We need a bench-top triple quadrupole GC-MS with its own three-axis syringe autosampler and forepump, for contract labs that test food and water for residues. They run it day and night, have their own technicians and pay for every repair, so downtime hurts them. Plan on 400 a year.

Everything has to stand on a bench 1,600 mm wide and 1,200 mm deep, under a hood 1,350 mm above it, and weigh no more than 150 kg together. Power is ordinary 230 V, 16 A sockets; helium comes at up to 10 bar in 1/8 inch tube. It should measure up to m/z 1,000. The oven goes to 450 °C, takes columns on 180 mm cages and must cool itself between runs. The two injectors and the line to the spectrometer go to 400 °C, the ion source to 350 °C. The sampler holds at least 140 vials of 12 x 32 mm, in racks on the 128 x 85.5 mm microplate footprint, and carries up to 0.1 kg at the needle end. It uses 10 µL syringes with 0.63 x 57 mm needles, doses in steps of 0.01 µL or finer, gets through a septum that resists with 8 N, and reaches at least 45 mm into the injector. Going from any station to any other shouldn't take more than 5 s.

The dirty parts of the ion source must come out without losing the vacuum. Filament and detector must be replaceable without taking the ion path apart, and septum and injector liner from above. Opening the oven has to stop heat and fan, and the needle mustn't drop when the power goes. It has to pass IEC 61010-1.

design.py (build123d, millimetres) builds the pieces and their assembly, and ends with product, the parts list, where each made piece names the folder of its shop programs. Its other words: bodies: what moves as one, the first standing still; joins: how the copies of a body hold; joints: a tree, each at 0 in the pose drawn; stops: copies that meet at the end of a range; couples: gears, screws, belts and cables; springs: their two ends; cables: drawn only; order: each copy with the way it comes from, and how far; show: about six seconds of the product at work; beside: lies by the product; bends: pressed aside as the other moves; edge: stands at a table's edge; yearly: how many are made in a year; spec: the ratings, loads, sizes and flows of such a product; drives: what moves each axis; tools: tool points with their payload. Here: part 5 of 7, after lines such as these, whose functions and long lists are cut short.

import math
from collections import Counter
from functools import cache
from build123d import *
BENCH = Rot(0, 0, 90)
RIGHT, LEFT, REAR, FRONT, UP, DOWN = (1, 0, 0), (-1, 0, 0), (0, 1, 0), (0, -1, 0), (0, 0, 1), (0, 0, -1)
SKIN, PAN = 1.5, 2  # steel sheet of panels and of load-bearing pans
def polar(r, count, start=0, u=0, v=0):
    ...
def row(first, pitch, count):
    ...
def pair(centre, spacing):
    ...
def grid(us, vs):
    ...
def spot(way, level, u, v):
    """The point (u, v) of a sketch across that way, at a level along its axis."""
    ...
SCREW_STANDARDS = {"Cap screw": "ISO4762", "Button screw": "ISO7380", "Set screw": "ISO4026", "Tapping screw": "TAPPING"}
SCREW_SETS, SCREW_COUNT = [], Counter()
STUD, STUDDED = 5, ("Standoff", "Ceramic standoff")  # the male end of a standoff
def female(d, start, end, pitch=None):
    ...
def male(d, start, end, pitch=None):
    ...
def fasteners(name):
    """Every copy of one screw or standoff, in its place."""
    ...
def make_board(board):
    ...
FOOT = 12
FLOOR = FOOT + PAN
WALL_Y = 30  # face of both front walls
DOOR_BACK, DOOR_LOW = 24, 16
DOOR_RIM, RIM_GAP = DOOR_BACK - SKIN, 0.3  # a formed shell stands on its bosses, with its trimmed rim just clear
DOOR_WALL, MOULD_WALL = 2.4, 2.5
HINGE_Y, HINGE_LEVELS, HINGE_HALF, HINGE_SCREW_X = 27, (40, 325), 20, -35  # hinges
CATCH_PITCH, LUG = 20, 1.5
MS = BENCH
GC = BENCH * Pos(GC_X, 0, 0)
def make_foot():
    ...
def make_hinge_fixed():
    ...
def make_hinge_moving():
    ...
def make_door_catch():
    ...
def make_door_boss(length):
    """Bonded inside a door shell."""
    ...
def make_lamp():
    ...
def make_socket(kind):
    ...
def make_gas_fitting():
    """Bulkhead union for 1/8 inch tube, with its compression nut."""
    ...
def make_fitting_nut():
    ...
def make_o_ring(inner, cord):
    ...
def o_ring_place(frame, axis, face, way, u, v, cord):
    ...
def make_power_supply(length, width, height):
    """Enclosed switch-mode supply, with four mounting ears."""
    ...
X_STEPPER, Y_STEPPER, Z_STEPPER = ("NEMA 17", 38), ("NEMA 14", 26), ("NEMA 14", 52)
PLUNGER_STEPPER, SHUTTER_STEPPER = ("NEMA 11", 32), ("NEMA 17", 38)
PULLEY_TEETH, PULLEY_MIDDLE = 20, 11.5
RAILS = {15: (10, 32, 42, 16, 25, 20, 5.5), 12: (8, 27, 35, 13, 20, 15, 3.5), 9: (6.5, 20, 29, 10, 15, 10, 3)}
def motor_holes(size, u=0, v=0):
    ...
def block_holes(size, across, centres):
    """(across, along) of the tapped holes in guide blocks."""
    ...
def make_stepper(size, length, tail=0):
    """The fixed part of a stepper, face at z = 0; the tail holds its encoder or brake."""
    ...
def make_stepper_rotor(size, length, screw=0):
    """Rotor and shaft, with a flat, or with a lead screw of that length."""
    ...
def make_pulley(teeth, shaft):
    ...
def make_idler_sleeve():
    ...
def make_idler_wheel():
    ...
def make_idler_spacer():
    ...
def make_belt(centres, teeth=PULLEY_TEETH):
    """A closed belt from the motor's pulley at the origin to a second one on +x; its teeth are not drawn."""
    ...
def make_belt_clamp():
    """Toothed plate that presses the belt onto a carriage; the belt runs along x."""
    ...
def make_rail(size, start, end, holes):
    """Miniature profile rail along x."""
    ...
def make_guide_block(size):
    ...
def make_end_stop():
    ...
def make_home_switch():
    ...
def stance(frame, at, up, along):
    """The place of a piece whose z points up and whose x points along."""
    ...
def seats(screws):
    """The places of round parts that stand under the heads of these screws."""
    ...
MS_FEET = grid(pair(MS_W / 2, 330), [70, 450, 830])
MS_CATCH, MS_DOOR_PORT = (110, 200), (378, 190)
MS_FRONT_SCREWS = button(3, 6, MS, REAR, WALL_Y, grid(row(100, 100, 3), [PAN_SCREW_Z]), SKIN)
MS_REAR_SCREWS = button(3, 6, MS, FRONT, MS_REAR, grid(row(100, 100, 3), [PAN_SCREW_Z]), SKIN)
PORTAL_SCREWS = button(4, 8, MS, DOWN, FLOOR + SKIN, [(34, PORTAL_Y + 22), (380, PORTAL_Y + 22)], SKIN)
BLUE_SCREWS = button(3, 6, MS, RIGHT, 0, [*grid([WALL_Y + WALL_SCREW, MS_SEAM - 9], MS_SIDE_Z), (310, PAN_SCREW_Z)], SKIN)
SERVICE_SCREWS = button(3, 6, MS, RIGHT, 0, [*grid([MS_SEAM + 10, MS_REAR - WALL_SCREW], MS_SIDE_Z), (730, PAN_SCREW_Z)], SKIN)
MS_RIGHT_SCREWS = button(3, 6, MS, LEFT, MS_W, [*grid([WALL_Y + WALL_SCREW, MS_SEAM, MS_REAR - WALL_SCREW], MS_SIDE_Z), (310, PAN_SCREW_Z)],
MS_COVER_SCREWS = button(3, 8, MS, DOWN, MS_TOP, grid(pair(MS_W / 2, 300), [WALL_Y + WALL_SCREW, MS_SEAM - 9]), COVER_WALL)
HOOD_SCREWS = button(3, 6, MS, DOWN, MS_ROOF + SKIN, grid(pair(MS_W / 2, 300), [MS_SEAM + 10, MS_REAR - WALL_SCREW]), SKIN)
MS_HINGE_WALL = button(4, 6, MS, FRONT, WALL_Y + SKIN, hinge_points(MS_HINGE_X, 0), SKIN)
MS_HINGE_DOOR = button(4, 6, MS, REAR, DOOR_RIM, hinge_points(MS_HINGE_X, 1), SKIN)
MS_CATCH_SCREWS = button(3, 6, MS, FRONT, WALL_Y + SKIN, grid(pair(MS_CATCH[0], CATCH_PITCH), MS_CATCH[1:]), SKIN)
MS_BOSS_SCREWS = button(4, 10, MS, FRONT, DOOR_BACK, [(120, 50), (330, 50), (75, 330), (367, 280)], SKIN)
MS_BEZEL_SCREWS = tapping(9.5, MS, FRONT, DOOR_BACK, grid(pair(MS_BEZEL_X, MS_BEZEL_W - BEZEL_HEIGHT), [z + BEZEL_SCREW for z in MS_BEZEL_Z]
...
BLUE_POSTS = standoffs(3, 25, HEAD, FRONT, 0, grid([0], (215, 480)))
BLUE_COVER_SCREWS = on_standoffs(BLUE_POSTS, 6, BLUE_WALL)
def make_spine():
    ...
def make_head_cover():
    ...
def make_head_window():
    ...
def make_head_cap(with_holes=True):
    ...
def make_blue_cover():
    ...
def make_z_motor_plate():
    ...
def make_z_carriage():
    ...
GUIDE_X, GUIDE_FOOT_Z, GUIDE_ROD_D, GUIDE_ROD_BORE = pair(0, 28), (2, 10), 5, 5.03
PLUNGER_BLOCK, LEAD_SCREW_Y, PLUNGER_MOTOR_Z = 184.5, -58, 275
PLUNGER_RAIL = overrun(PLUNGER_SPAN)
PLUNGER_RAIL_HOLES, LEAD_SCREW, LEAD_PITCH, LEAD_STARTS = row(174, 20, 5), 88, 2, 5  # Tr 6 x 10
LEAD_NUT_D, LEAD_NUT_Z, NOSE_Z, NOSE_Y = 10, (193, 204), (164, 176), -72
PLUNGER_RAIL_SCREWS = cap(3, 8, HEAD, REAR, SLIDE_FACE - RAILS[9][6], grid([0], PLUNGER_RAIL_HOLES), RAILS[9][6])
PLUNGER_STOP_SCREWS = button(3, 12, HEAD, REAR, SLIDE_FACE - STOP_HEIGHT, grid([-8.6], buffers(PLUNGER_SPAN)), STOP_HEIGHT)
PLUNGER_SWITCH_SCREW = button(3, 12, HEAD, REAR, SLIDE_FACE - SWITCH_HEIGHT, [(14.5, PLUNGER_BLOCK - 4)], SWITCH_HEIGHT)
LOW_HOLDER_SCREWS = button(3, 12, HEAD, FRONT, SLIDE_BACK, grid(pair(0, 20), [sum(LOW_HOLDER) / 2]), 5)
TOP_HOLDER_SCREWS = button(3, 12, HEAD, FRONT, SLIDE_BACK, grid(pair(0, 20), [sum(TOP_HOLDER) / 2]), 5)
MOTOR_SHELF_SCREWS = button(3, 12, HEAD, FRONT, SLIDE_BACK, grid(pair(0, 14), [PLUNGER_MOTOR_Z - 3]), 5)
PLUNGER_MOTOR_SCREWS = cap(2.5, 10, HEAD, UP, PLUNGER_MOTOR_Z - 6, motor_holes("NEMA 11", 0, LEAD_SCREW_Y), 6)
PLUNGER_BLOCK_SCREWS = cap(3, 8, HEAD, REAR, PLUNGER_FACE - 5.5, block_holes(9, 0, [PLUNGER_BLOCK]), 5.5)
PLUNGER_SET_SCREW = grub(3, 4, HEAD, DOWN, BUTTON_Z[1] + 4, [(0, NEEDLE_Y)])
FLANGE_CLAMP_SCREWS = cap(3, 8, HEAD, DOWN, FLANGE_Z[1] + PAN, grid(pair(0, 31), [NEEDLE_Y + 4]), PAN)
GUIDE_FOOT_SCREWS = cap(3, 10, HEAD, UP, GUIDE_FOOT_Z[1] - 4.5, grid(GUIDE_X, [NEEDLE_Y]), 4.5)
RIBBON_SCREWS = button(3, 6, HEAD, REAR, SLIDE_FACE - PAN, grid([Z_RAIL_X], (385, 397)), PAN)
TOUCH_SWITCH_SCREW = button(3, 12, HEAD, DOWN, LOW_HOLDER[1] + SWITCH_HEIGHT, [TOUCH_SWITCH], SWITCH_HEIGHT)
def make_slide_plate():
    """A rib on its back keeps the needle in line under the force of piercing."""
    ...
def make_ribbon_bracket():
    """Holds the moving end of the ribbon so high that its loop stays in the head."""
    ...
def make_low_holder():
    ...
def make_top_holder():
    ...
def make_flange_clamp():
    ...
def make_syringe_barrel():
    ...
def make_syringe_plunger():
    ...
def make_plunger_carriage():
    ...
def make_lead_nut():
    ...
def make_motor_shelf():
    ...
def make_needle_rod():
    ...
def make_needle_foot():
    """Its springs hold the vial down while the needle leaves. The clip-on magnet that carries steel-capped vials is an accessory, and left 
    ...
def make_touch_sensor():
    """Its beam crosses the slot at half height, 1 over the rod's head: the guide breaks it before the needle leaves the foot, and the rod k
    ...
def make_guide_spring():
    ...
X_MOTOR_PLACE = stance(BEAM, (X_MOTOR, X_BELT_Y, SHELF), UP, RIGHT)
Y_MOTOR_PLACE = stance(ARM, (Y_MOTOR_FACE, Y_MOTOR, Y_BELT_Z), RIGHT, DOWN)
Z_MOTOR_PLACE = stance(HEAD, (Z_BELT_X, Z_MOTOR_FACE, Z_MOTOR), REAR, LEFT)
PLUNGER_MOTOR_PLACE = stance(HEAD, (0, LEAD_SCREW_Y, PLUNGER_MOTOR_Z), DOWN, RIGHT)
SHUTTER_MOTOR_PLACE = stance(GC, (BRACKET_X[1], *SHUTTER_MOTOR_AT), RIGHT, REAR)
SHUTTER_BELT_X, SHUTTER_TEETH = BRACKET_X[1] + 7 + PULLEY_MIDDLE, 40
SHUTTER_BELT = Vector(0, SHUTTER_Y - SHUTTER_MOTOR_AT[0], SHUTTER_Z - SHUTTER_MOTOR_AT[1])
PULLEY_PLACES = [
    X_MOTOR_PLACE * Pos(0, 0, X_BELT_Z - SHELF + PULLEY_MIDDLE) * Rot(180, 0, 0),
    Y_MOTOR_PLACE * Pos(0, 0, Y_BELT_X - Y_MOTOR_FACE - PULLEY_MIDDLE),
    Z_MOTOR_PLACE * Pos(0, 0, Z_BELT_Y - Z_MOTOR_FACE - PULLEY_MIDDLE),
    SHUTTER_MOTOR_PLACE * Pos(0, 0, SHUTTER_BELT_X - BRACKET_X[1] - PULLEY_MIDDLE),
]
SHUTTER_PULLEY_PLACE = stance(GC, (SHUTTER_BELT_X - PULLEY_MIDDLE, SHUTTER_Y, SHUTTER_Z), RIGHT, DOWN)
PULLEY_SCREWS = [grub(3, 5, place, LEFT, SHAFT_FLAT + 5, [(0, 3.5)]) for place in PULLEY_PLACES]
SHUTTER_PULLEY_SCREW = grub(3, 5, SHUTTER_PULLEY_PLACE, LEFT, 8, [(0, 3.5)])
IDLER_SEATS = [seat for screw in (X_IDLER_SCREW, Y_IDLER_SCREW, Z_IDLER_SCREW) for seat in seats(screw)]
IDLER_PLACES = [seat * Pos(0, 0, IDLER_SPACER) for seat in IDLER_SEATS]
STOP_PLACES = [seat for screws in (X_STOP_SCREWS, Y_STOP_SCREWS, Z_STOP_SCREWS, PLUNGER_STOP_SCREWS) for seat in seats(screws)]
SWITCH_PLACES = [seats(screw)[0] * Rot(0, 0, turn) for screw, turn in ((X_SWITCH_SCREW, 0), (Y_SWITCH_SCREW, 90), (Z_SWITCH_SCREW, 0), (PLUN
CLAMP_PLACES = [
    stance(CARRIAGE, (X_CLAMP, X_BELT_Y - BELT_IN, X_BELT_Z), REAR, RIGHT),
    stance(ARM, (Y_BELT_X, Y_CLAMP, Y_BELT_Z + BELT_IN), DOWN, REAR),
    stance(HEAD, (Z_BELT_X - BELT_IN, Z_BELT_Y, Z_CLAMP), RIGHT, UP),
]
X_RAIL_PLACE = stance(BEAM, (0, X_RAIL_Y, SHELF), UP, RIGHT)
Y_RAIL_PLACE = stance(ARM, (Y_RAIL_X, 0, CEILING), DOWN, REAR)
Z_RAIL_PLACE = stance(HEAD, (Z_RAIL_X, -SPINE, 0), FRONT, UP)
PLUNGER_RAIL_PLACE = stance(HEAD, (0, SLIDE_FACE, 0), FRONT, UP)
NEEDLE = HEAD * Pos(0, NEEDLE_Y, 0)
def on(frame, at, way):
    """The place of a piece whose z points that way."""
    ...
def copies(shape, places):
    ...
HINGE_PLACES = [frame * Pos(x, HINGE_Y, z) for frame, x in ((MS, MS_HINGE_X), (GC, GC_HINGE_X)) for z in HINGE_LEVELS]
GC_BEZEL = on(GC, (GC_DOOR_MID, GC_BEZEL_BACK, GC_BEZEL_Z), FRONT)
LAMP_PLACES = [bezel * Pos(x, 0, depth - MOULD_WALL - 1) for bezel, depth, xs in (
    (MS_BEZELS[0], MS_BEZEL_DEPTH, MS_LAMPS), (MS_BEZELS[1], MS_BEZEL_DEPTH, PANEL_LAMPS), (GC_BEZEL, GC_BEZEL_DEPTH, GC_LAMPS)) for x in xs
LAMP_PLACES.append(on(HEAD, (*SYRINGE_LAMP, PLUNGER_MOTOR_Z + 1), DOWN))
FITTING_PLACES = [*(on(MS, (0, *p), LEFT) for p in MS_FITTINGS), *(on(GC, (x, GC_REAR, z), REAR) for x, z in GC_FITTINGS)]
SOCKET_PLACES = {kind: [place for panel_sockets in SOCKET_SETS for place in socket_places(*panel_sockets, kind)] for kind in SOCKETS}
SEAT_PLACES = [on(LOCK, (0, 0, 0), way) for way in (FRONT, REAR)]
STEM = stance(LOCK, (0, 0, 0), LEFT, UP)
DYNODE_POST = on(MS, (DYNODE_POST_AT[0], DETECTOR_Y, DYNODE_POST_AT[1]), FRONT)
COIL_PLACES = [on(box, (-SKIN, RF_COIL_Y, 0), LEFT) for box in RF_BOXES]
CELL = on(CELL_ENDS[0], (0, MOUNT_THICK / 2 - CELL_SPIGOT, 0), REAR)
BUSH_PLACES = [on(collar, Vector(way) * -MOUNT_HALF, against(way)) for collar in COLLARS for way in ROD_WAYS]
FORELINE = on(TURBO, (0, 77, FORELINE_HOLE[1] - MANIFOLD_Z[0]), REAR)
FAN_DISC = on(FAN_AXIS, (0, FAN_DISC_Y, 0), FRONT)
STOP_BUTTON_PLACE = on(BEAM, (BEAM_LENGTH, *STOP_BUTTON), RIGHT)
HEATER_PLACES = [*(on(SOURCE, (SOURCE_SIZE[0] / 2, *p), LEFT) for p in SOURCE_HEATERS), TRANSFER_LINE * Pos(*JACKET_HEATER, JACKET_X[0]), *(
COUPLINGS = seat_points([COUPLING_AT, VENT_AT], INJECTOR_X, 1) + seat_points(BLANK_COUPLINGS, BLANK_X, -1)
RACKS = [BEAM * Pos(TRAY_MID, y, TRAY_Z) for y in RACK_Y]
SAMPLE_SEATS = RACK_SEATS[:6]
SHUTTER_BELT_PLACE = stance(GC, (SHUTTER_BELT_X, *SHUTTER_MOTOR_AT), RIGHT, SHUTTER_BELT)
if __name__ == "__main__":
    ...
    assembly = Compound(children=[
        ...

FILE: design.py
        *copies(make_door_boss(DOOR_RIM - GC_DOOR_FRONT - DOOR_WALL), [on(GC, (x, DOOR_RIM, z), FRONT) for x, z in GC_BOSS_SCREWS.points]),  # Long door boss
        *copies(make_foot(), [frame * Pos(*p, FOOT) for frame, feet in ((MS, MS_FEET), (GC, GC_FEET)) for p in feet]),  # Foot
        *copies(make_hinge_fixed(), HINGE_PLACES),  # Hinge pin leaf
        *copies(make_hinge_moving(), HINGE_PLACES),  # Hinge socket leaf
        MS * Pos(MS_CATCH[0], 0, MS_CATCH[1]) * make_door_catch(),  # Door catch-1
        GC * make_oven_catch(),  # Oven catch-1
        GC * make_latch_bolt(),  # Latch bolt-1
        on(GC, spot(FRONT, BOLT_Y[0], *RELEASE_AT), FRONT) * make_release_knob(),  # Release knob-1
        *copies(make_lamp(), LAMP_PLACES),  # Lamp
        *copies(make_socket("mains"), SOCKET_PLACES["mains"]),  # Mains inlet
        *copies(make_socket("outlet"), SOCKET_PLACES["outlet"]),  # Pump outlet
        *copies(make_socket("data"), SOCKET_PLACES["data"]),  # Data socket
        *copies(make_socket("network"), SOCKET_PLACES["network"]),  # Network socket
        *copies(make_gas_fitting(), FITTING_PLACES),  # Gas fitting
        *copies(make_fitting_nut(), [place * Pos(0, 0, -SKIN - 4) for place in FITTING_PLACES]),  # Fitting nut
        *copies(make_cartridge_heater(), HEATER_PLACES),  # Cartridge heater
        *copies(make_board(CONTROL_BOARD), CONTROL_BOARD.places),  # Control board
        *copies(make_board(LENS_BOARD), LENS_BOARD.places),  # Lens board
        *copies(make_board(POWER_BOARD), POWER_BOARD.places),  # Distribution board
        *copies(make_board(RF_BOARD), RF_BOARD.places),  # RF board
        *copies(make_board(ELECTROMETER), ELECTROMETER.places),  # Electrometer board
        *copies(make_board(OVEN_BOARD), OVEN_BOARD.places),  # Oven board
        *copies(make_board(MODULE_BOARD), MODULE_BOARD.places),  # Module board
        *copies(make_board(AXIS_BOARD), AXIS_BOARD.places),  # Axis board
        *copies(make_board(HEAD_BOARD), HEAD_BOARD.places),  # Head board
        MS * make_manifold(),  # Manifold-1
        MS * make_manifold_lid(),  # Manifold lid-1
        MS * make_lid_seal(),  # Lid seal-1
        *copies(make_hatch(), [MS * Pos(0, y - HATCHES[0][1], 0) for _, y in HATCHES]),  # Hatch
        *copies(make_o_ring(96, 3), [o_ring_place(MS, "z", MANIFOLD_Z[1] + LID, -1, *middle, 3) for middle in HATCHES]),  # Hatch O-ring
        *copies(make_dowel(12), [MS * place * Pos(0, 0, -DOWEL_SUNK) for place in MOUNT_DOWELS]),  # Mount dowel
        *copies(make_dowel(32), [SOURCE * Pos(*p, MOUNT_BASE - DOWEL_SUNK) for p in SOURCE_DOWELS]),  # Source dowel

        SOURCE * Pos(0, KEY_Y, KEY_TIP) * make_dowel(KEY_LENGTH),  # Cartridge key-1
        *copies(make_manifold_stand(), [MS * stand for stand in STANDS]),  # Manifold stand
        TURBO * make_turbo_housing(),  # Turbo pump-1
        TURBO * make_turbo_rotor(),  # Turbo rotor-1
        o_ring_place(TURBO, "z", 0, -1, 0, 0, 3) * make_o_ring(96, 3),  # Turbo O-ring-1
        o_ring_place(TURBO, "z", 0, -1, 0, INTERSTAGE_Y - TURBO_Y, 3) * make_o_ring(56, 3),  # Interstage O-ring-1
        FORELINE * make_foreline_gauge(),  # Foreline gauge-1
        on(MS, (*GAUGE_AT, MANIFOLD_Z[0]), DOWN) * make_ion_gauge(),  # Ion gauge-1
        *copies(make_feedthrough(polar(5, 12)), [on(MS, (MANIFOLD_X[0], y, ION_Z), LEFT) for y in FEEDTHROUGH_Y]),  # Feedthrough
        *copies(make_feedthrough(grid([0], pair(0, RF_PIN_PITCH))), [on(box, (0, 0, 0), LEFT) for box in RF_BOXES]),  # RF feedthrough
        on(MS, (MANIFOLD_X[0], DETECTOR_Y, ION_Z), LEFT) * make_feedthrough([(0, 0)]),  # Signal feedthrough-1
        *copies(make_hv_feedthrough(), [on(MS, (*p, MANIFOLD_Z[0]), DOWN) for p in HV_FEEDTHROUGHS]),  # High-voltage feedthrough
        on(MS, (MANIFOLD_X[1], VALVE_Y[0], ION_Z), RIGHT) * make_solenoid_valve(True),  # Calibrant valve-1
        *copies(make_solenoid_valve(), [on(MS, (MANIFOLD_X[1], y, ION_Z), RIGHT) for y in VALVE_Y[1:]]),  # Gas valve
        SOURCE * make_source_block(),  # Source block-1
        *copies(make_source_spacer(), [MS * Pos(*p, BED) for p in SOURCE_SCREWS.points]),  # Source spacer
        SOURCE * Pos(0, PLUNGER_Y, SLEEVE_D / 2 - 0.5) * make_ball_plunger(),  # Ball plunger-1
        SOURCE * Pos(*SOURCE_PROBE_AT, SOURCE_SIZE[2] / 2) * make_source_probe(),  # Source probe-1
        *copies(make_source_contact(), [SOURCE * Pos(0, y, 0) for y in CONTACT_Y]),  # Source contact
        SOURCE * make_magnet_yoke(),  # Magnet yoke-1
        *copies(make_source_magnet(), [SOURCE * Pos(0, 0, z) for z in (YOKE_Z[0] + YOKE, YOKE_Z[1] - YOKE - 5)]),  # Source magnet
        SOURCE * make_filament(),  # Filament-1
        CARTRIDGE * make_cartridge_sleeve(),  # Cartridge sleeve-1
        *copies(make_cartridge_insulator(), [CARTRIDGE * Pos(0, 0, z) for z in INSULATOR_Z]),  # Cartridge insulator
        *copies(make_source_lens(), [CARTRIDGE * Pos(0, 0, z) for z in LENS_Z]),  # Source lens
        CARTRIDGE * make_ion_volume(),  # Ion volume-1
        CARTRIDGE * make_repeller(),  # Repeller-1
        CARTRIDGE * make_locking_ring(),  # Locking ring-1
        *copies(make_guide_mount(), GUIDE_MOUNTS),  # Ion guide mount
        *copies(make_guide_rod(), [MS * Pos(x, GUIDE_START, z) for x, z in grid(pair(SOURCE_X, GUIDE_PITCH), pair(ION_Z, GUIDE_PITCH))]),  # Ion guide rod
        MS * Pos(ANALYSER_X, STAGE_WALL_Y, ION_Z) * make_stage_wall(),  # Stage wall-1
        MS * Pos(ANALYSER_X, BAFFLE_Y, ION_Z) * make_baffle(),  # Baffle-1
        *copies(make_rod_collar(), COLLARS),  # Rod collar
        *copies(make_rod_bush(), BUSH_PLACES),  # Rod bush
        *copies(make_rod_pin(), [on(collar, (x, 0, z), REAR) for collar in COLLARS for x, z in ROD_PINS]),  # Rod pin
        *copies(make_quadrupole_rod(), [quad * Rot(0, a, 0) * Pos(ROD_R, 0, 0) * Rot(90, 0, 0) for quad in QUADS for a in row(0, 90, 4)]),  # Quadrupole rod
        *copies(make_cell_end(), CELL_ENDS),  # Cell end
        *copies(make_cell_lens(), CELL_ENDS),  # Cell lens
        CELL * make_cell_tube(),  # Cell tube-1
        *copies(make_cell_rod(), [CELL * Pos(*p, CELL_SPIGOT - SEAT_DEPTH) for p in polar(CELL_ROD_R, 4, 45)]),  # Cell rod
        MS * make_detector_bracket(),  # Detector bracket-1
        MS * make_multiplier(),  # Multiplier-1
        DYNODE_POST * make_dynode_post(),  # Dynode post-1
        DYNODE_POST * Pos(0, 0, 16) * make_dynode(),  # Dynode-1
        LOCK * make_lock_body(),  # Lock body-1
        LOCK * make_lock_ball(),  # Lock ball-1
        *copies(make_lock_seat(), SEAT_PLACES),  # Lock seat
        *copies(make_o_ring(36, 2), [place * Pos(0, 0, (SEAT_REBATE + LOCK_REAR) / 2) for place in SEAT_PLACES]),  # Seat O-ring
        on(LOCK, (0, EVACUATION_Y, -LOCK_HALF), DOWN) * make_flow_valve(),  # Evacuation valve-1
        STEM * make_lock_stem(),  # Lock stem-1
        STEM * Pos(0, 0, 26) * make_o_ring(7.5, 1.5),  # Stem O-ring-1
        LOCK * make_stem_gland(),  # Stem gland-1
        LOCK * make_lock_lever(),  # Lock lever-1
        on(LOCK, (0, LOCK_FRONT - BALL_Y, 0), FRONT) * make_lock_cap(),  # Lock cap-1
        o_ring_place(LOCK, "y", LOCK_FRONT - BALL_Y, 1, 0, 0, 2) * make_o_ring(30, 2),  # Cap O-ring-1
        o_ring_place(LOCK, "y", LOCK_REAR, -1, 0, 0, 2) * make_o_ring(46, 2),  # Lock O-ring-1
        TRANSFER_LINE * make_transfer_tube(),  # Transfer tube-1
        TRANSFER_LINE * make_transfer_flange(),  # Transfer flange-1
        TRANSFER_LINE * make_transfer_jacket(),  # Transfer jacket-1
        TRANSFER_LINE * make_transfer_sleeve(),  # Transfer sleeve-1
        TRANSFER_LINE * make_transfer_lagging(),  # Transfer insulation-1
        TRANSFER_LINE * Pos(0, 0, TRANSFER_X[1] - 8) * make_column_union(),  # Column union-1
        o_ring_place(MS, "x", MANIFOLD_X[1], -1, *TRANSFER, 2) * make_o_ring(22, 2),  # Transfer O-ring-1
        *copies(make_rf_box(), RF_BOXES),  # RF box
        *copies(make_rf_lid(), RF_BOXES),  # RF lid
        *copies(make_coil_former(), COIL_PLACES),  # Coil former
        *copies(make_rf_coil(), [place * Pos(0, 0, z) for place in COIL_PLACES for z in COIL_STARTS]),  # RF coil
        GC * make_gc_base(),  # Chromatograph base-1
        GC * make_gc_front_wall(),  # Chromatograph front wall-1
        GC * make_gc_rear_wall(),  # Chromatograph rear wall-1
        GC * make_gc_side_panel(GC_LEFT_SCREWS, True),  # Chromatograph left panel-1
        GC * make_gc_side_panel(GC_RIGHT_SCREWS),  # Chromatograph right panel-1
        GC * make_deck(),  # Deck-1
        GC * make_gc_top_cover(),  # Chromatograph top cover-1
        GC * make_deck_grille(),  # Deck grille-1
        GC * make_gc_door_shell(),  # Oven door shell-1
        GC * make_gc_door_pan(),  # Oven door pan-1
        GC_BEZEL * make_oven_bezel(),  # Oven bezel-1
        GC * make_door_trim(),  # Door trim-1
        GC * make_trim_plug(),  # Trim plug-1
        GC * make_door_button(),  # Door button-1
        GC * make_door_plug(),  # Door liner-1
        GC * make_door_wool(),  # Door insulation-1
        GC * make_door_braid(),  # Door braid-1
        GC * make_drawer(),  # Electronics drawer-1
        GC * Pos(*GC_SUPPLY_AT, DRAWER_Z[0] + SKIN) * make_power_supply(*GC_SUPPLY),  # Chromatograph supply-1
        GC * Pos(*RELAY_AT, DRAWER_Z[0] + SKIN) * make_heater_relay(),  # Heater relay-1
        GC * Pos(*CONTACTOR_AT, DRAWER_Z[0] + SKIN) * make_contactor(),  # Heater contactor-1
        LINER_PLACES[0] * make_liner_wall(ROOF_HOLES),  # Liner roof-1
        LINER_PLACES[1] * make_liner_wall(TRANSFER_HOLES),  # Liner left wall-1
        *copies(make_liner_wall(), LINER_PLACES[2:]),  # Liner wall
        GC * make_liner_back(),  # Liner back-1
        GC * make_inlet_duct(),  # Inlet duct-1
        GC * make_inlet_sleeve(),  # Inlet sleeve-1
        *copies(make_outlet_sleeve(), [GC * Pos(x, 0, OUTLET_Z) for x in OUTLET_X]),  # Outlet sleeve
        GC * make_side_wool(True),  # Left insulation-1
        GC * Pos(OVEN_X[1] + LINER - CASING_X[0], 0, 0) * make_side_wool(),  # Right insulation-1
        GC * make_middle_wool(FLOOR, OVEN_Z[0] - LINER),  # Floor insulation-1
        GC * make_middle_wool(OVEN_Z[1] + LINER, WOOL_TOP, True),  # Roof insulation-1
        GC * make_back_wool(),  # Back insulation-1
        GC * make_casing_side(CASING_X[0], -SKIN),  # Casing left side-1
        GC * make_casing_side(CASING_X[1], SKIN),  # Casing right side-1
        GC * make_casing_back(),  # Casing back-1
        *copies(make_oven_probe(), [on(GC, (x, CASING_BACK, z), REAR) for x, z in PROBES]),  # Oven probe
        FAN_AXIS * make_fan_motor(),  # Fan motor-1
        FAN_AXIS * make_fan_rotor(),  # Fan rotor-1
        FAN_DISC * make_fan_wheel(),  # Fan wheel-1
        FAN_DISC * Pos(0, 0, FAN_SHEET) * make_fan_hub(),  # Fan hub-1
        FAN_AXIS * make_fan_nut(),  # Fan nut-1
        GC * make_oven_heater(),  # Oven heater-1
        GC * make_oven_screen(),  # Oven screen-1
        on(GC, spot(REAR, COLUMN_SCREW.depth(1), *COLUMN_POST.points[0]), FRONT) * make_column(),  # Column-1
        GC * make_shutter_bracket(),  # Shutter bracket-1
        GC * make_shutter_bracket(True),  # Shutter motor bracket-1
        *copies(make_shutter_bush(), [on(GC, (x, SHUTTER_Y, SHUTTER_Z), way) for x, way in ((BRACKET_X[0] + PAN, LEFT), (BRACKET_X[1], RIGHT))]),  # Shutter bush
        on(GC, (0, SHUTTER_Y, SHUTTER_Z), RIGHT) * make_shutter_shaft(),  # Shutter shaft-1
        GC * make_shutter_flaps(),  # Shutter flaps-1
        SHUTTER_MOTOR_PLACE * make_stepper(*SHUTTER_STEPPER),  # Shutter motor-1
        SHUTTER_MOTOR_PLACE * make_stepper_rotor(*SHUTTER_STEPPER),  # Shutter rotor-1
        SHUTTER_PULLEY_PLACE * make_pulley(SHUTTER_TEETH, 8),  # Shutter pulley-1
        SHUTTER_BELT_PLACE * make_belt(SHUTTER_BELT.length, SHUTTER_TEETH),  # Shutter belt-1
        *copies(make_exhaust_duct(), [GC * Pos(x, 0, 0) for x in OUTLET_X]),  # Exhaust duct
        GC * make_seat_plate(),  # Seat plate-1
        *copies(make_gas_coupling(), [GC * Pos(*p, SEAT_TOP) for p in COUPLINGS]),  # Gas coupling
        *copies(make_o_ring(4.5, 1.5), [GC * Pos(*p, SEAT_TOP + sum(COUPLING_SEAL_Z) / 2) for p in COUPLINGS]),  # Coupling O-ring
        *copies(make_module_plate(), INJECTORS),  # Module plate
        *copies(make_injector_body(), INJECTORS),  # Injector body
        *copies(make_injector_liner(), INJECTORS),  # Injector liner
        *copies(make_septum(), INJECTORS),  # Septum
        *copies(make_septum_cap(), INJECTORS),  # Septum cap
        *copies(make_septum_holder(), INJECTORS),  # Septum holder
        *copies(make_dowel(HEAD_DOWEL[1], HEAD_DOWEL[0]), [i * Pos(*HEAD_DOWEL_AT, INJECTOR_TOP - HEAD_DOWEL[2]) for i in INJECTORS]),  # Head dowel
        *copies(make_o_ring(*PORT_SEAL), [o_ring_place(i, "z", INJECTOR_TOP, -1, *p, PORT_SEAL[1]) for i in INJECTORS for p in RISERS]),  # Port O-ring
        *copies(make_split_trap(), [i * Pos(*TRAP_AT, 0) for i in INJECTORS]),  # Split trap
        INJECTORS[0] * make_column_nut(),  # Column nut-1
        INJECTORS[1] * make_column_nut(blind=True),  # Blanking nut-1
        *copies(make_injector_block(), INJECTORS),  # Injector heater block
        *copies(make_injector_hanger(), INJECTORS),  # Injector hanger
        *copies(make_injector_wool(), INJECTORS),  # Injector insulation
        *copies(make_hanger_wool(), INJECTORS),  # Hanger insulation
        *copies(make_injector_cooler(), INJECTORS),  # Injector cooler
        *copies(make_module_fan(), INJECTORS),  # Module fan
        *copies(make_gas_sensor(), [i * Pos(*SENSORS[0], PAN) for i in INJECTORS]),  # Flow sensor
        *copies(make_gas_sensor(), [i * Pos(*SENSORS[1], PAN) for i in INJECTORS]),  # Pressure sensor
        *copies(make_o_ring(6, 1.5), [i * Pos(0, 0, INJECTOR_TOP - 0.62) for i in INJECTORS]),  # Liner O-ring
        *copies(make_gas_block(), INJECTORS),  # Gas block
        *copies(make_flow_valve(), [i * Pos(x, COUPLING_AT[1], 16) for i in INJECTORS for x in VALVE_X]),  # Flow valve
        *copies(make_module_cover(True), INJECTORS),  # Injector cover
        *copies(make_module_cover(), BLANKS),  # Blank module
        PUMP * make_pump_body(),  # Forepump-1
        PUMP * make_pump_rotor(),  # Forepump rotor-1
        *copies(make_pump_side(), [PUMP * Pos(0, PUMP_SIDE_Y, 0) * Rot(0, 0, turn) for turn in (0, 180)]),  # Forepump side panel
        *copies(make_pump_knob(36, 18), [PUMP * Pos(*BALLAST_KNOB, PUMP_TOP), on(PUMP, (-81, PUMP_SIDE_Y, 62), LEFT)]),  # Forepump knob
        *copies(make_pump_knob(30, 14), [PUMP * Pos(*p, PUMP_TOP) for p in OIL_PLUGS]),  # Oil plug
        PUMP * make_pump_handle(),  # Forepump handle-1
        PUMP * make_pump_sight_glass(),  # Sight glass-1
        PUMP * make_pump_switch(),  # Forepump switch-1
        PUMP * Pos(*PUMP_OUTLET, 218) * make_pump_cap(),  # Outlet cap-1
        PUMP * Pos(*PUMP_INLET, 222) * make_hose_adapter(),  # Hose adapter-1
        BEAM * make_beam(),  # Beam-1
        BEAM * make_beam_cover(),  # Beam cover-1
        BEAM * Pos(0, BEAM_DEPTH / 2, 0) * make_beam_cap(),  # Beam cap-1
        BEAM * Pos(BEAM_LENGTH, BEAM_DEPTH / 2, 0) * Rot(0, 0, 180) * make_beam_cap(True),  # Stop cap-1
        STOP_BUTTON_PLACE * make_stop_button(),  # Stop button-1
        BEAM * Pos(*SUPPLY_PORT, 0) * make_power_socket(),  # Power socket-1
        *copies(make_leg(), LEGS),  # Leg
        *copies(make_leg_plate(), LEGS),  # Leg plate
        *copies(make_sampler_foot(), LEGS),  # Sampler foot
        *copies(make_foot_spacer(), seats(SAMPLER_FOOT_SCREWS)),  # Foot spacer
        X_RAIL_PLACE * make_rail(15, *X_RAIL, X_RAIL_HOLES),  # X rail-1
        *copies(make_guide_block(15), [X_RAIL_PLACE * Pos(X_POSE + x, 0, 0) for x in X_BLOCKS]),  # X block
        BEAM * make_x_motor_plate(),  # X motor plate-1
        X_MOTOR_PLACE * make_stepper(*X_STEPPER, 16),  # X motor-1
        X_MOTOR_PLACE * make_stepper_rotor(*X_STEPPER),  # X rotor-1
        stance(BEAM, (X_MOTOR, X_BELT_Y, X_BELT_Z), UP, LEFT) * make_belt(X_MOTOR - X_IDLER),  # X belt-1
        CARRIAGE * make_x_carriage(),  # X carriage-1
        ARM * make_saddle(),  # Saddle-1
        *copies(make_guide_block(12), [Y_RAIL_PLACE * Pos(y, 0, 0) for y in Y_BLOCKS]),  # Y block
        ARM * make_arm(),  # Arm-1
        ARM * make_arm_bridge(),  # Arm bridge-1
        ARM * make_arm_cap(),  # Arm cap-1
        Y_RAIL_PLACE * make_rail(12, *Y_RAIL, Y_RAIL_HOLES),  # Y rail-1
        ARM * make_y_motor_bracket(),  # Y motor bracket-1
        Y_MOTOR_PLACE * make_stepper(*Y_STEPPER, 5),  # Y motor-1
        Y_MOTOR_PLACE * make_stepper_rotor(*Y_STEPPER),  # Y rotor-1
        stance(ARM, (Y_BELT_X, Y_MOTOR, Y_BELT_Z), RIGHT, FRONT) * make_belt(Y_MOTOR - Y_IDLER),  # Y belt-1
        HEAD * make_spine(),  # Spine-1
        HEAD * make_head_cover(),  # Head cover-1
        HEAD * make_head_window(),  # Head window-1
        HEAD * make_head_cap(),  # Head cap-1
        HEAD * make_blue_cover(),  # Blue head cover-1
        Z_RAIL_PLACE * make_rail(12, *Z_RAIL, Z_RAIL_HOLES),  # Z rail-1
        *copies(make_guide_block(12), [Z_RAIL_PLACE * Pos(z, 0, 0) for z in Z_BLOCKS]),  # Z block
        HEAD * make_z_motor_plate(),  # Z motor plate-1
        Z_MOTOR_PLACE * make_stepper(*Z_STEPPER, 35),  # Z motor-1
        Z_MOTOR_PLACE * make_stepper_rotor(*Z_STEPPER),  # Z rotor-1
        stance(HEAD, (Z_BELT_X, Z_BELT_Y, Z_MOTOR), REAR, DOWN) * make_belt(Z_MOTOR - Z_IDLER),  # Z belt-1
        HEAD * make_z_carriage(),  # Z carriage-1
        HEAD * make_slide_plate(),  # Slide plate-1
        HEAD * make_ribbon_bracket(),  # Ribbon bracket-1
        HEAD * make_low_holder(),  # Lower syringe holder-1
        HEAD * make_top_holder(),  # Upper syringe holder-1
        HEAD * make_flange_clamp(),  # Flange clamp-1
        NEEDLE * make_syringe_barrel(),  # Syringe barrel-1
        NEEDLE * make_syringe_plunger(),  # Syringe plunger-1
        PLUNGER_RAIL_PLACE * make_rail(9, *PLUNGER_RAIL, PLUNGER_RAIL_HOLES),  # Plunger rail-1
        PLUNGER_RAIL_PLACE * Pos(PLUNGER_BLOCK, 0, 0) * make_guide_block(9),  # Plunger block-1
        HEAD * make_plunger_carriage(),  # Plunger carriage-1
        HEAD * make_lead_nut(),  # Lead nut-1
        HEAD * make_motor_shelf(),  # Motor shelf-1
        PLUNGER_MOTOR_PLACE * make_stepper(*PLUNGER_STEPPER, 12),  # Plunger motor-1
        PLUNGER_MOTOR_PLACE * make_stepper_rotor(*PLUNGER_STEPPER, LEAD_SCREW),  # Lead screw-1
        *copies(make_needle_rod(), [NEEDLE * Pos(x, 0, 0) for x in GUIDE_X]),  # Needle guide rod
        *copies(make_guide_spring(), [NEEDLE * Pos(x, 0, GUIDE_FOOT_Z[1]) for x in GUIDE_X]),  # Needle guide spring
        HEAD * make_needle_foot(),  # Needle guide foot-1

        *copies(make_pulley(PULLEY_TEETH, 5), PULLEY_PLACES),  # Pulley
        *copies(make_idler_spacer(), IDLER_SEATS),  # Idler spacer
        *copies(make_idler_sleeve(), IDLER_PLACES),  # Idler sleeve
        *copies(make_idler_wheel(), IDLER_PLACES),  # Idler wheel
        *copies(make_belt_clamp(), CLAMP_PLACES),  # Belt clamp
        *copies(make_end_stop(), STOP_PLACES),  # End stop
        *copies(make_home_switch(), SWITCH_PLACES),  # Home switch
        HEAD * make_touch_sensor(),  # Touch sensor-1
        BEAM * make_tray_hanger(),  # Tray hanger-1
        BEAM * make_tray_holder(),  # Tray holder-1
        *copies(make_vial_rack(), RACKS),  # Vial rack
        *copies(make_vial(11.6, 32, 11), [RACKS[1] * Pos(*p, RACK_FLOOR) for p in SAMPLE_SEATS]),  # Sample vial
        BEAM * make_wash_hanger(),  # Wash hanger-1
        BEAM * make_wash_tray(),  # Wash tray-1
        *copies(make_vial(15, 45, 14), [BEAM * Pos(WASH_X, y, WASH_Z + RACK_FLOOR) for y in SOLVENT_Y]),  # Solvent vial
        BEAM * Pos(WASH_X, WASTE_Y, WASH_Z + RACK_FLOOR) * make_vial(40, 50, 22),  # Waste bottle-1
        BEAM * make_fast_wash_housing(),  # Fast wash housing-1
        BEAM * make_fast_wash_floor(),  # Fast wash floor-1
        *copies(make_wash_liner(), [BEAM * Pos(*p, STATION_TOP) * Rot(0, 0, turn) for p, turn in zip(WASH_PORTS, (0, 180))]),  # Wash liner
        *copies(make_wash_fitting(), [*(BEAM * place for place in WASH_FITTING_PLACES), on(BEAM, (*WASH_DRAIN, FAST_WASH["low"] - PAN), DOWN)]),  # Wash fitting
        *copies(make_wash_pump(), [BEAM * Pos(*p, FAST_WASH["low"]) for p in WASH_PUMPS]),  # Wash pump
        BEAM * make_reader_housing(),  # Reader housing-1
        BEAM * make_barcode_reader(),  # Barcode reader-1
        BEAM * make_junction_box(),  # Junction box-1
        ADAPTER * make_adapter(),  # Sampler adapter-1
        *fasteners("Button screw M3x4"),  # Button screw M3x4
        *fasteners("Button screw M3x6"),  # Button screw M3x6
        *fasteners("Button screw M3x8"),  # Button screw M3x8
        *fasteners("Button screw M3x10"),  # Button screw M3x10
        *fasteners("Button screw M3x12"),  # Button screw M3x12
        *fasteners("Button screw M3x18"),  # Button screw M3x18
        *fasteners("Button screw M3x20"),  # Button screw M3x20
        *fasteners("Button screw M4x6"),  # Button screw M4x6
        *fasteners("Button screw M4x8"),  # Button screw M4x8
        *fasteners("Button screw M4x10"),  # Button screw M4x10
        *fasteners("Cap screw M2.5x10"),  # Cap screw M2.5x10
        *fasteners("Cap screw M3x4"),  # Cap screw M3x4
        *fasteners("Cap screw M3x8"),  # Cap screw M3x8
        *fasteners("Cap screw M3x10"),  # Cap screw M3x10
        *fasteners("Cap screw M3x12"),  # Cap screw M3x12
        *fasteners("Cap screw M3x16"),  # Cap screw M3x16
        *fasteners("Cap screw M3x18"),  # Cap screw M3x18
        *fasteners("Cap screw M3x20"),  # Cap screw M3x20
        *fasteners("Cap screw M3x30"),  # Cap screw M3x30
        *fasteners("Cap screw M4x8"),  # Cap screw M4x8
        *fasteners("Cap screw M4x10"),  # Cap screw M4x10
        *fasteners("Cap screw M4x12"),  # Cap screw M4x12
        *fasteners("Cap screw M4x16"),  # Cap screw M4x16
        *fasteners("Cap screw M4x50"),  # Cap screw M4x50
        *fasteners("Cap screw M5x10"),  # Cap screw M5x10
        *fasteners("Cap screw M5x20"),  # Cap screw M5x20
        *fasteners("Cap screw M5x50"),  # Cap screw M5x50
        *fasteners("Cap screw M6x20"),  # Cap screw M6x20
        *fasteners("Ceramic standoff M3x25"),  # Ceramic standoff M3x25
        *fasteners("Pillar M3x10"),  # Pillar M3x10
        *fasteners("Set screw M3x4"),  # Set screw M3x4
        *fasteners("Set screw M3x5"),  # Set screw M3x5
        *fasteners("Set screw M4x5"),  # Set screw M4x5
        *fasteners("Set screw M4x8"),  # Set screw M4x8
        *fasteners("Set screw M4x10"),  # Set screw M4x10
        *fasteners("Standoff M3x6"),  # Standoff M3x6
        *fasteners("Standoff M3x25"),  # Standoff M3x25
        *fasteners("Standoff M3x60"),  # Standoff M3x60
        *fasteners("Standoff M4x30"),  # Standoff M4x30
        *fasteners("Tapping screw 2.2x9.5"),  # Tapping screw 2.2x9.5
        *fasteners("Tapping screw 2.2x13"),  # Tapping screw 2.2x13
    ])


# ================================================================ product: pieces

BEIGE, WHITE, BLUE, DARK, GREY = "#c9c8b4", "#c8cacb", "#35598a", "#35383c", "#b9bab6"
STEEL, GALVANISED, STAINLESS, ALLOY, SHEET_ALLOY, SECTION = (
    "steel DC01", "galvanised steel DX51D", "stainless steel 304", "aluminium 6061-T6", "aluminium 5052-H32", "aluminium 6063-T6")


def made(material, finish, *names, **more):
    return {name: {"folder": name.lower().replace(" ", "_"), "material": material, "finish": finish, **more} for name in names}


def bought(name, sold_as, finish, grams, *threads, **more):
    return {name: {"bought": sold_as, "finish": finish, "grams": grams, **({"threads": list(threads)} if threads else {}), **more}}


def along_z(points, d, z0, z1, thread=female):
    return [thread(d, (*p, z0), (*p, z1)) for p in points]


def along_y(points, d, y0, y1):
    return [female(d, (x, y0, z), (x, y1, z)) for x, z in points]


def axial(thread, d, z0, z1, pitch=None):
    return thread(d, (0, 0, z0), (0, 0, z1), pitch)


def stepper(fixed, rotor, stepper_size, sold_as, grams, *rotor_threads):
    holes = along_z(motor_holes(stepper_size[0]), 2.5 if stepper_size[0] == "NEMA 11" else 3, 0, -5)
    return {**bought(fixed, sold_as, "black paint", 0.75 * grams, *holes), **bought(rotor, sold_as, "steel", 0.25 * grams, *rotor_threads)}


def linear_guide(axis, size, ends, grams_a_metre, block_grams):
    length, top = ends[1] - ends[0], RAILS[size][3]
    sold_as = f"linear guide MGN{size}C, rail {length:.0f} long"
    holes = along_z([(v, u) for u, v in block_holes(size, 0, [0])], 3, top, top - min(4, top - RAILS[size][0] - 0.3))
    return {**bought(f"{axis} rail", sold_as, "steel", round(grams_a_metre * length / 1000)), **bought(f"{axis} block", sold_as, "steel", block_grams, *holes)}


def fastener(screws):
    if screws.kind in SCREW_STANDARDS:
        return {"bought": f"{SCREW_STANDARDS[screws.kind]} {screws.size}"}
    d, length, stud = screws.d, screws.length, screws.kind in STUDDED
    sort, look = ("steatite", {"finish": "white ceramic", "material": "steatite"}) if screws.kind == "Ceramic standoff" else ("hexagon", {"finish": "stainless steel"})
    return {"bought": f"{sort} standoff {screws.size}, {'male and female' if stud else 'female'}", **look, "grams": round(0.02 * d * d * length, 1),
            "threads": [axial(male, d, 0, -STUD), axial(female, d, length, max(length - 9, 0.6))] if stud else [axial(female, d, length, 0)]}


def belt(name, centres, teeth=PULLEY_TEETH, rubber="CR"):
    """The axis belts are cut from a roll and their ends meet under the clamp, but they are drawn closed"""
    length = 2 * round(centres + (PULLEY_TEETH + teeth) / 2)
    return bought(name, f"timing belt GT2, 6 wide, {length} long", "black rubber", round(length * 0.008), material=f"rubber {rubber}")


SLAM_LATCH = "all-metal slam latch 500 N with release solenoid 24 V 12 W, hand release and bolt switch"

# Every screw on a moving body, and every set screw, is bought with a patch of thread lock; those in the oven, the transfer line and the vacuum are bare stainless.
PIECES = {
    **made(STEEL, f"{BEIGE} paint", "Spectrometer base", "Portal frame", "Spectrometer rear wall", "Service panel", "Service lid", "Spectrometer right panel", "Spectrometer door pan"),
    **made(STEEL, "#4a4c48 paint", "Spectrometer front wall"),
    **made(STEEL, f"{BLUE} paint", "Blue panel", "Chromatograph right panel"),
    **made(STEEL, f"{WHITE} paint", "Chromatograph base", "Chromatograph front wall", "Chromatograph rear wall", "Chromatograph left panel", "Oven door pan"),
    **made(GALVANISED, "zinc steel", "Board carrier", "Manifold stand", "Deck", "Electronics drawer", "Casing left side", "Casing right side", "Casing back",
           "Shutter bracket", "Shutter motor bracket", "Seat plate"),
    **made(STAINLESS, "stainless steel", "Liner roof", "Liner left wall", "Liner wall", "Liner back", "Inlet duct", "Inlet sleeve", "Outlet sleeve", "Exhaust duct",
           "Door liner", "Oven screen", "Fan wheel", "Fan hub", "Shutter flaps", "Stage wall", "Baffle", "Rod collar",
           "Detector bracket", "Cell lens", "Stem gland", "Module plate", "Injector hanger", "Flange clamp", "Ion guide rod", "Quadrupole rod", "Cell rod", "Cell tube", "Source block", "Source lens",
           "Ion volume", "Repeller", "Dynode", "Lock stem", "Transfer tube", "Transfer flange", "Shutter shaft", "Needle guide rod"),
    **made(STAINLESS, "stainless steel", "Cartridge sleeve", threads=[axial(female, 18, SLEEVE_Z[0], RING_Z[1] + 0.5, 1)]),
    **made(STAINLESS, "stainless steel", "Locking ring", threads=[axial(male, 18, *RING_Z, 1)]),
    **made(STAINLESS, "stainless steel", "Injector body", threads=[axial(male, HEAD_THREAD, HEAD_THREAD_Z, INJECTOR_TOP, 1), axial(male, 8, -62, -55, 1)]),
    **made(STAINLESS, "stainless steel", "Septum holder", threads=[axial(male, CAP_THREAD, *HOLDER_THREAD_Z, 1)]),
    **made("mild steel S235", "nickel", "Magnet yoke"),
    **made("stainless spring steel 301", "stainless steel", "Needle guide spring"),
    **made("copper", "copper", "RF coil"),
    **made("copper", "nickel", "Transfer sleeve"),
    **made("phosphor bronze", "bronze", "Shutter bush"),
    **made(ALLOY, "aluminium", "Manifold", "Manifold lid", "Hatch", "Transfer jacket", "Injector heater block", "Gas block", "X carriage", "Saddle", "Arm bridge", "Spine", "Z carriage",
           "Slide plate", "Motor shelf", "Idler spacer", "Leg plate", "Sampler foot", "Needle guide foot"),
    **made(ALLOY, "aluminium", "Lock body", threads=[female(LOCK_THREAD, (0, LOCK_FRONT - BALL_Y, 0), (0, -LOCK_REAR, 0), 1.5)]),
    **made(ALLOY, "aluminium", "Lock cap", threads=[axial(male, LOCK_THREAD, -10, -3, 1.5)]),
    **made(ALLOY, "aluminium", "Septum cap", threads=[axial(female, CAP_THREAD, CAP_LOW, CAP_RUN_OUT, 1)]),
    **made(ALLOY, "aluminium", "Injector cooler", threads=[axial(female, HEAD_THREAD, COOLER_Z[0], INJECTOR_TOP + 1, 1)]),
    **made(ALLOY, f"{BLUE} paint", "Lock lever"),
    **made(SHEET_ALLOY, "aluminium", "RF box", "RF lid", "X motor plate", "Y motor bracket", "Z motor plate", "Ribbon bracket"),
    **made(SHEET_ALLOY, f"{GREY} paint", "Beam cover", "Head cover", "Fast wash floor"),
    **made("mild steel S235", f"{GREY} paint", "Tray hanger", "Wash hanger"),
    **made(SHEET_ALLOY, f"{BEIGE} paint", "Tray holder"),
    **made(SECTION, "aluminium", "Belt clamp"),
    **made(SECTION, f"{WHITE} paint", "Beam"),
    **made(SECTION, f"{GREY} paint", "Arm", "Leg"),
    **made("ABS V0", f"{BEIGE} plastic", "Spectrometer top cover", "Spectrometer door shell"),
    **made("ABS V0", f"{WHITE} plastic", "Chromatograph top cover", "Oven door shell"),
    **made("ABS V0", f"{BLUE} plastic", "Blue head cover", "Door trim"),
    **made("ABS V0", f"{DARK} plastic", "Filter grille", "Deck grille"),
    **made("ABS", "white plastic", "Short door boss"),
    **made("PC", "white plastic", "Long door boss"),
    **made("acrylic", "#37332f plastic", "Head window"),
    **made("acetal (POM)", "black plastic", "Lower syringe holder", "Upper syringe holder", "Plunger carriage"),
    **made("acetal (POM)", "white plastic", "Wash tray", "Vial rack"),
    **made("PTFE", "white plastic", "Cell end", "Lock seat", "Coil former"),
    **made("machinable glass ceramic", "white ceramic", "Ion guide mount"),
    **made("PA12", f"{BLUE} paint", "Corner cap", "Trim plug"),
    **made("ABS V0", "#7d858c plastic", "Status bezel", "Evacuate bezel"),
    **made("PC V0", "#7d858c plastic", "Oven bezel"),
    **made("PC V0", f"{DARK} plastic", "Injector cover", "Blank module"),
    **made("PA12", f"{GREY} paint", "Arm cap"),
    **made("ABS V0", f"{GREY} plastic", "Beam cap", "Stop cap", "Head cap", "Fast wash housing", "Reader housing", "Junction box"),
    **made("FR4", "green plastic", "Control board", "Lens board", "Distribution board", "RF board", "Electrometer board", "Oven board", "Module board", "Axis board", "Head board"),

    **{screws.name: fastener(screws) for screws in SCREW_SETS},
    **bought("Foot", "instrument foot 30 x 12 with M5 stud", "black rubber", 12, axial(male, 5, 0, 6), material="silicone"),  # the oven's exhaust warms the base
    **bought("Hinge pin leaf", "pin leaf of a lift-off hinge, with stop", "zinc steel", 38, *along_y(grid([HINGE_SCREW_X], pair(HINGE_HALF / 2, 10)), 4, -2.5, 3)),
    **bought("Hinge socket leaf", "socket leaf of a lift-off hinge", "zinc steel", 34, *along_y(grid([HINGE_SCREW_X], pair(1.5 * HINGE_HALF, 10)), 4, -3, 2.5)),
    **bought("Door catch", "magnetic catch 30 N", "black plastic", 10, *along_y(grid(pair(0, CATCH_PITCH), [0]), 3, WALL_Y, DOOR_BACK + 0.5)),
    **bought("Oven catch", SLAM_LATCH, "zinc steel", 125),
    **bought("Latch bolt", SLAM_LATCH, "zinc steel", 12, *along_y([RELEASE_AT], 3, *BOLT_Y)),
    **bought("Release knob", "knurled shoulder knob 8 with M3 x 5 stud", "stainless steel", 3, axial(male, 3, 0, -RELEASE_THREAD)),
    **bought("Door button", "push button 24 V 1 A, normally closed", "black plastic", 15, *along_y(DOOR_BUTTON_SCREWS.points, 3, WALL_Y, WALL_Y - 6)),
    "Lamp": {"bought": "LED 5", "finish": "#3d6fd0 plastic"},
    **bought("Evacuate button", "lit push button 16 mm, 24 V", "#3d6fd0 plastic", 9, axial(male, 16, 0, -12, 1)),
    **bought("Stop button", "latching stop button 16 mm, normally closed, 24 V 1 A", "red plastic", 12, axial(male, 16, 0, -12, 1)),
    **bought("Power socket", "panel socket M8 x 1, 4 pins, 24 V 8 A", "nickel", 6, axial(male, 8, 0, WEB + 3, 1)),
    **bought("Spine grommet", "oval cable grommet for a 24 x 10 slot", "black rubber", 1, material="silicone"),
    **bought("Button nut", "panel nut M16 x 1", "nickel", 2, axial(female, 16, 0, 3, 1)),
    **bought("Earth lug", "ring terminal M4 with toothed lock washer", "tin", 2),
    **bought("Oven earth lug", "nickel ring terminal M4 with stainless toothed lock washer, to 650 C", "nickel", 2),
    "Earth nut": {"bought": "ISO4032 M4"},
    **{name: {"bought": f"cable grommet for {d} mm", "finish": "black rubber", "material": "silicone", "grams": 1}
       for name, d in (("Grommet", 2), ("Heater grommet", 5), ("Earth grommet", 3), ("Port grommet", 6), ("Station grommet", 3), ("Arm grommet", 6.5))},
    **bought("Heater bush", "lead-through bush 6.8 x 5.4", "white plastic", 1, material="alumina"),
    **bought("Mains inlet", "IEC 60320 inlet 250 V 16 A with breaker", "black plastic", 45),
    **bought("Pump outlet", "IEC 60320 outlet 250 V 10 A", "black plastic", 20),
    **bought("Data socket", "D-sub socket, 15 pins", "black plastic", 10),
    **bought("Network socket", "RJ45 panel socket", "black plastic", 10),
    **bought("Gas fitting", "bulkhead union 1/8 inch", "brass", 22, axial(male, 8, 0, -14, 1)),
    **bought("Fitting nut", "bulkhead nut M8 x 1", "brass", 3, axial(female, 8, 0, 4, 1)),
    **bought("Spectrometer supply", "enclosed supply 230 V to 24 V 600 W, fused", "aluminium", 1500),
    **bought("High-voltage supply", "high-voltage module 24 V to 3 kV and 10 kV, 5 W", "aluminium", 350),
    **bought("Chromatograph supply", "enclosed supply 230 V to 24 V 350 W, fused", "aluminium", 650),
    **bought("Heater relay", "dual solid-state relay 230 V 2 x 25 A", "black plastic", 95),
    **bought("Heater contactor", "two-pole contactor 250 V 25 A, contact gap 3 mm, coil 24 V 2 W with suppressor", "black plastic", 90),
    **bought("Pump relay", "solid-state relay 230 V 25 A, 24 V input", "black plastic", 90),
    **bought("Argon controller", "mass flow controller 0.1 to 5 mL/min, 24 V 3 W, RS-485, 1/8 inch ports", "aluminium", 300, *ARGON_SCREWS.threads(8)),
    **bought("Cooling fan", "fan 92 x 25, 24 V 3 W", "black plastic", 95),
    **bought("Cartridge heater", "cartridge heater 4.76 x 30, 24 V 60 W, with Pt100 and thermal fuse", "stainless steel", 4),
    **bought("Lid seal", "O-ring cord 3, vulcanised ring", "black rubber", 21, material="rubber FKM"),
    **{f"{name} O-ring": {"bought": f"ORING {size}", "material": "rubber FKM"} for name, size in (
        ("Turbo", "96x3"), ("Interstage", "56x3"), ("Hatch", "96x3"), ("Lock", "46x2"), ("Cap", "30x2"), ("Transfer", "22x2"), ("Stem", "7.5x1.5"), ("Seat", "36x2"),
        ("Liner", "6x1.5"), ("Port", "2x1"), ("Coupling", "4.5x1.5"))},
    **{name: {"bought": f"ISO2338 {DOWEL_D}x{length}", "material": STAINLESS} for name, length in (("Mount dowel", 12), ("Source dowel", 32), ("Cartridge key", KEY_LENGTH))},
    "Head dowel": {"bought": f"ISO2338 {HEAD_DOWEL[0]}x{HEAD_DOWEL[1]}", "material": STAINLESS},
    **bought("Turbo pump", "split-flow turbomolecular pump 300 L/s with its motor, 24 V 160 W, RS-485", "aluminium", 6500),
    **bought("Turbo rotor", "split-flow turbomolecular pump 300 L/s with its motor, 24 V 160 W, RS-485", "aluminium", 1100),
    **bought("Foreline gauge", "Pirani gauge 24 V on an NW25 tee with clamp and nozzle for 19 mm hose", "stainless steel", 320),
    **bought("Ion gauge", "ion gauge 24 V with M16 x 1.5 stub and seal", "stainless steel", 420, axial(male, 16, 0, -12, 1.5)),
    **{name: bought(name, f"vacuum feedthrough, {kind}, M16 x 1.5 with seal", "stainless steel", 48, axial(male, 16, 0, -MANIFOLD_WALL, 1.5))[name] for name, kind in (
        ("Feedthrough", "12 pins"), ("RF feedthrough", "2 pins in alumina, 5 kV"), ("Signal feedthrough", "coaxial"))},
    **bought("High-voltage feedthrough", "vacuum feedthrough SHV-10, 10 kV, M16 x 1.5 with seal", "stainless steel", 75, axial(male, 16, 0, MANIFOLD_Z[0] - BED, 1.5)),
    **bought("Calibrant valve", "solenoid valve 24 V 2 W with restrictor and calibrant vial, M10 x 1 with seal", "stainless steel", 110, axial(male, 10, 0, -10, 1)),
    **bought("Gas valve", "solenoid valve 24 V 2 W, M10 x 1 with seal", "stainless steel", 90, axial(male, 10, 0, -10, 1)),
    **bought("Evacuation valve", "solenoid valve 24 V 1 W, M5 foot with seal, 1/8 inch port on top", "black plastic", 22, axial(male, 5, 0, -5)),
    **bought("Source spacer", "steatite spacer 8 x 4.3 x 19", "white ceramic", 2, material="steatite"),
    **bought("Source probe", "Pt100 screw-in sensor M4 x 6, to 450 C", "stainless steel", 2, axial(male, 4, 0, -PROBE_THREAD)),
    **bought("Source contact", "sprung contact pin 2 with ball nose, in an alumina sleeve 3, to 400 C", "white ceramic", 0.5, material="alumina"),
    **bought("Rod bush", "alumina shoulder bush for M3, flange 8 x 4", "white plastic", 1, material="alumina"),
    **bought("Rod pin", "alumina gauge pin 5 x 14, ground to 0.001", "white plastic", 1, material="alumina"),
    **bought("Cartridge insulator", "alumina washer 16 x 8 x 2", "white plastic", 1, material="alumina"),
    **bought("Ball plunger", "ball plunger M4 x 9", "stainless steel", 1, axial(male, 4, 1.2, 9)),
    **bought("Source magnet", "samarium-cobalt magnet 15 x 5", "nickel", 7),
    **bought("Filament", "dual rhenium filament 5 V 3 A on ceramic", "white plastic", 6, material="alumina"),
    **bought("Multiplier", "discrete dynode electron multiplier", "white plastic", 45, *MULTIPLIER_SCREWS.threads(6)),
    **bought("Dynode post", "ceramic standoff M3 x 16", "white plastic", 3, axial(female, 3, 0, 6), axial(male, 3, 16, 20)),
    **bought("Lock ball", "valve ball 40, bore 23.5", "stainless steel", 130, material=STAINLESS),
    **bought("Column union", "reducing union 6 mm with graphite ferrule", "stainless steel", 9),
    **bought("Column nut", "capillary nut M8 x 1 with graphite ferrule", "stainless steel", 5, axial(female, 8, -55, -63, 1)),
    **bought("Blanking nut", "capillary nut M8 x 1 with a no-hole graphite ferrule", "stainless steel", 5, axial(female, 8, -55, -63, 1)),
    **bought("Split trap", "gas filter 14 x 58 with replaceable charcoal cartridge, 10 bar, M5 foot, two 1/16 inch ports", "stainless steel", 30, axial(male, 5, PAN, PAN - 5)),
    **{name: {"bought": "ceramic fibre blanket, cut to size", "finish": "white felt", "material": "felt", "grams": grams} for name, grams in (
        ("Left insulation", 390), ("Right insulation", 400), ("Floor insulation", 600), ("Roof insulation", 290), ("Back insulation", 260))},
    **{name: {"bought": "microporous insulation quilt, cut to size", "finish": "white felt", "material": "felt", "grams": grams} for name, grams in (
        ("Door insulation", 380), ("Injector insulation", 12), ("Hanger insulation", 7), ("Transfer insulation", 32))},
    **bought("Door braid", "hollow knitted glass-fibre door seal 6 x 8, 30 N a metre at a quarter's squeeze", "white felt", 35, material="felt"),
    **bought("Oven heater", "open-coil heater 230 V 1800 W with thermal cut-out", "stainless steel", 650),
    **bought("Oven probe", "Pt100 probe, M5", "stainless steel", 12, axial(male, 5, 0, -6)),
    **bought("Fan motor", "capacitor motor 230 V 90 W, 2800 rpm", "grey paint", 2100),
    **bought("Fan rotor", "capacitor motor 230 V 90 W, 2800 rpm", "steel", 600, male(6, (0, FAN_HUB_Y - FAN_STUD, 0), (0, FAN_HUB_Y + 2, 0))),
    **bought("Fan nut", "all-metal self-locking flange nut M6", "stainless steel", 3, *along_y([(0, 0)], 6, FAN_HUB_Y, FAN_HUB_Y - 6)),
    **bought("Column", "capillary column 30 m x 0.25 on a cage", "#a5642a plastic", 70),
    **bought("Gas coupling", "self-closing plug-in gas coupling M5 with seal, 7 mm nose, opened by its poppet", "stainless steel", 4, axial(male, 5, 0, -7)),
    **bought("Injector liner", "quartz liner 6.3 x 78.5", "clear", 3, material="glass"),
    **bought("Septum", "septum 11 x 3", "red rubber", 0.4, material="silicone"),
    **bought("Flow valve", "proportional valve 24 V 1 W, M5 foot with seal, 1/16 inch port on top", "black plastic", 22, axial(male, 5, 0, -5)),
    **bought("Flow sensor", "thermal gas flow sensor 1250 mL/min, 5 V I2C, M5 foot, 1/16 inch ports on top", "black plastic", 9, axial(male, 5, 0, -5)),
    **bought("Pressure sensor", "pressure sensor 10 bar, 5 V I2C, M5 foot, 1/16 inch port on top", "stainless steel", 12, axial(male, 5, 0, -5)),
    **bought("Module fan", "fan 30 x 10, 24 V 1 W", "black plastic", 8, material="PBT"),
    **{name: {"bought": "two-stage rotary vane pump 3 m3/h with its motor and switch, 230 V 450 W", "finish": finish, "grams": grams} for name, finish, grams in (
        ("Forepump", f"{GREY} paint", 17400), ("Forepump rotor", "steel", 4000), ("Forepump side panel", "#d9cfa8 plastic", 90), ("Forepump knob", "black plastic", 15),
        ("Oil plug", "black plastic", 10), ("Forepump handle", "black plastic", 40), ("Sight glass", "#cdbf8e plastic", 35), ("Forepump switch", "green plastic", 8),
        ("Outlet cap", "red plastic", 6))},
    **bought("Sampler adapter", "mains adapter 230 V to 24 V 200 W, fused", "black plastic", 900),
    **bought("Foot spacer", "spacer 8 x 4.3 x 3", "stainless steel", 1),
    **bought("Hose adapter", "NW25 nozzle for 19 mm hose, with clamp", "aluminium", 110),
    **stepper("X motor", "X rotor", X_STEPPER, "stepper motor NEMA 17 with quadrature encoder, 1.7 A, 0.36 N m", 320),
    **stepper("Y motor", "Y rotor", Y_STEPPER, "stepper motor NEMA 14 with quadrature encoder, 1 A, 0.12 N m", 135),
    **stepper("Z motor", "Z rotor", Z_STEPPER, "stepper motor NEMA 14 with quadrature encoder and 24 V brake, 1.5 A, 0.4 N m", 440),
    **stepper("Plunger motor", "Lead screw", PLUNGER_STEPPER, "stepper motor NEMA 11 with quadrature encoder and lead screw Tr 6 x 10, 0.7 A, 0.06 N m", 150, axial(male, 6, 3, LEAD_SCREW, LEAD_PITCH)),
    **bought("Lead nut", "sleeve nut Tr 6 x 10, 10 x 11", "#d9cfa8 plastic", 1, female(6, *((0, LEAD_SCREW_Y, z) for z in LEAD_NUT_Z), LEAD_PITCH), material="acetal (POM)"),
    **stepper("Shutter motor", "Shutter rotor", SHUTTER_STEPPER, "stepper motor NEMA 17, 1.2 A, 0.36 N m", 280),
    **linear_guide("X", 15, X_RAIL, 1060, 59), **linear_guide("Y", 12, Y_RAIL, 650, 34),
    **linear_guide("Z", 12, Z_RAIL, 650, 34), **linear_guide("Plunger", 9, PLUNGER_RAIL, 380, 16),
    **belt("X belt", X_MOTOR - X_IDLER), **belt("Y belt", Y_MOTOR - Y_IDLER), **belt("Z belt", Z_MOTOR - Z_IDLER),
    **belt("Shutter belt", SHUTTER_BELT.length, SHUTTER_TEETH, "EPDM"),  # it runs behind the oven
    **bought("Pulley", "timing pulley GT2, 20 teeth, bore 5", "aluminium", 6, female(3, (2.5, 0, 3.5), (8, 0, 3.5))),
    **bought("Shutter pulley", "timing pulley GT2, 40 teeth, bore 8", "aluminium", 16, female(3, (4, 0, 3.5), (9.5, 0, 3.5))),
    **bought("Idler sleeve", "belt idler 12 x 9 on ball bearings", "steel", 2),
    **bought("Idler wheel", "belt idler 12 x 9 on ball bearings", "aluminium", 3),
    **bought("Home switch", "inductive home sensor 24 V, range 4", "black plastic", 4),
    **bought("Touch sensor", "slotted optical sensor 24 V, NPN, slot 10, beam 0.5", "black plastic", 3),
    **bought("End stop", "polyurethane buffer 8 x 7 on a steel sleeve for M3", "black rubber", 0.6),

    **bought("Syringe barrel", "syringe 10 microlitres, needle 0.63 x 57", "clear", 7, material="glass"),
    **bought("Syringe plunger", "syringe 10 microlitres, needle 0.63 x 57", "stainless steel", 2),
    **bought("Sample vial", "vial 2 mL, 12 x 32, with polypropylene screw cap", "clear", 3, material="glass"),
    **bought("Solvent vial", "vial 4 mL, 15 x 45", "clear", 6, material="glass"),
    **bought("Waste bottle", "bottle 40 mL", "clear", 30, material="glass"),
    **bought("Wash liner", "glass wash liner with overflow jacket, 14 x 58", "clear", 7, material="glass"),
    **bought("Wash fitting", "bulkhead fitting for solvent tube", "white plastic", 2),
    **bought("Wash pump", "diaphragm pump 24 V 3 W", "black plastic", 60, *along_z(grid([0], pair(0, 24)), 3, 0, 6)),
    **bought("Barcode reader", "barcode reader 24 V 2 W", "black plastic", 110),
}

# ================================================================ product: bodies, joins and joints


def one(*names):
    return [f"{name}-1" for name in names]


def some(name, first, last=None):
    return [f"{name}-{k}" for k in range(first, (last or first) + 1)]


def all_of(*sets):
    return [copy for screws in sets for copy in screws.copies]


def point(frame, *at):
    return [round(c, 3) for c in (frame * Pos(*at)).position]


def heading(way, frame=BENCH):
    return [round(b - a, 3) for a, b in zip(point(frame, 0, 0, 0), point(frame, *way))]


def drive_end(axis, k):
    """The belt, idler mount, end stops and home switch of the k-th belt axis."""
    return [*one(f"{axis} rail", f"{axis} motor", f"{axis} belt"), *some("Idler spacer", k), *some("Idler sleeve", k), *some("End stop", 2 * k - 1, 2 * k), *some("Home switch", k)]


BODIES = {
    "frame": one("Spectrometer base"),
    "carriage": [*one("X carriage", "Saddle"), *some("X block", 1, 2), *some("Y block", 1, 2), *some("Belt clamp", 1, 2),
                 *all_of(X_BLOCK_SCREWS, X_CLAMP_SCREWS, SADDLE_SCREWS, Y_BLOCK_SCREWS, Y_CLAMP_SCREWS)],
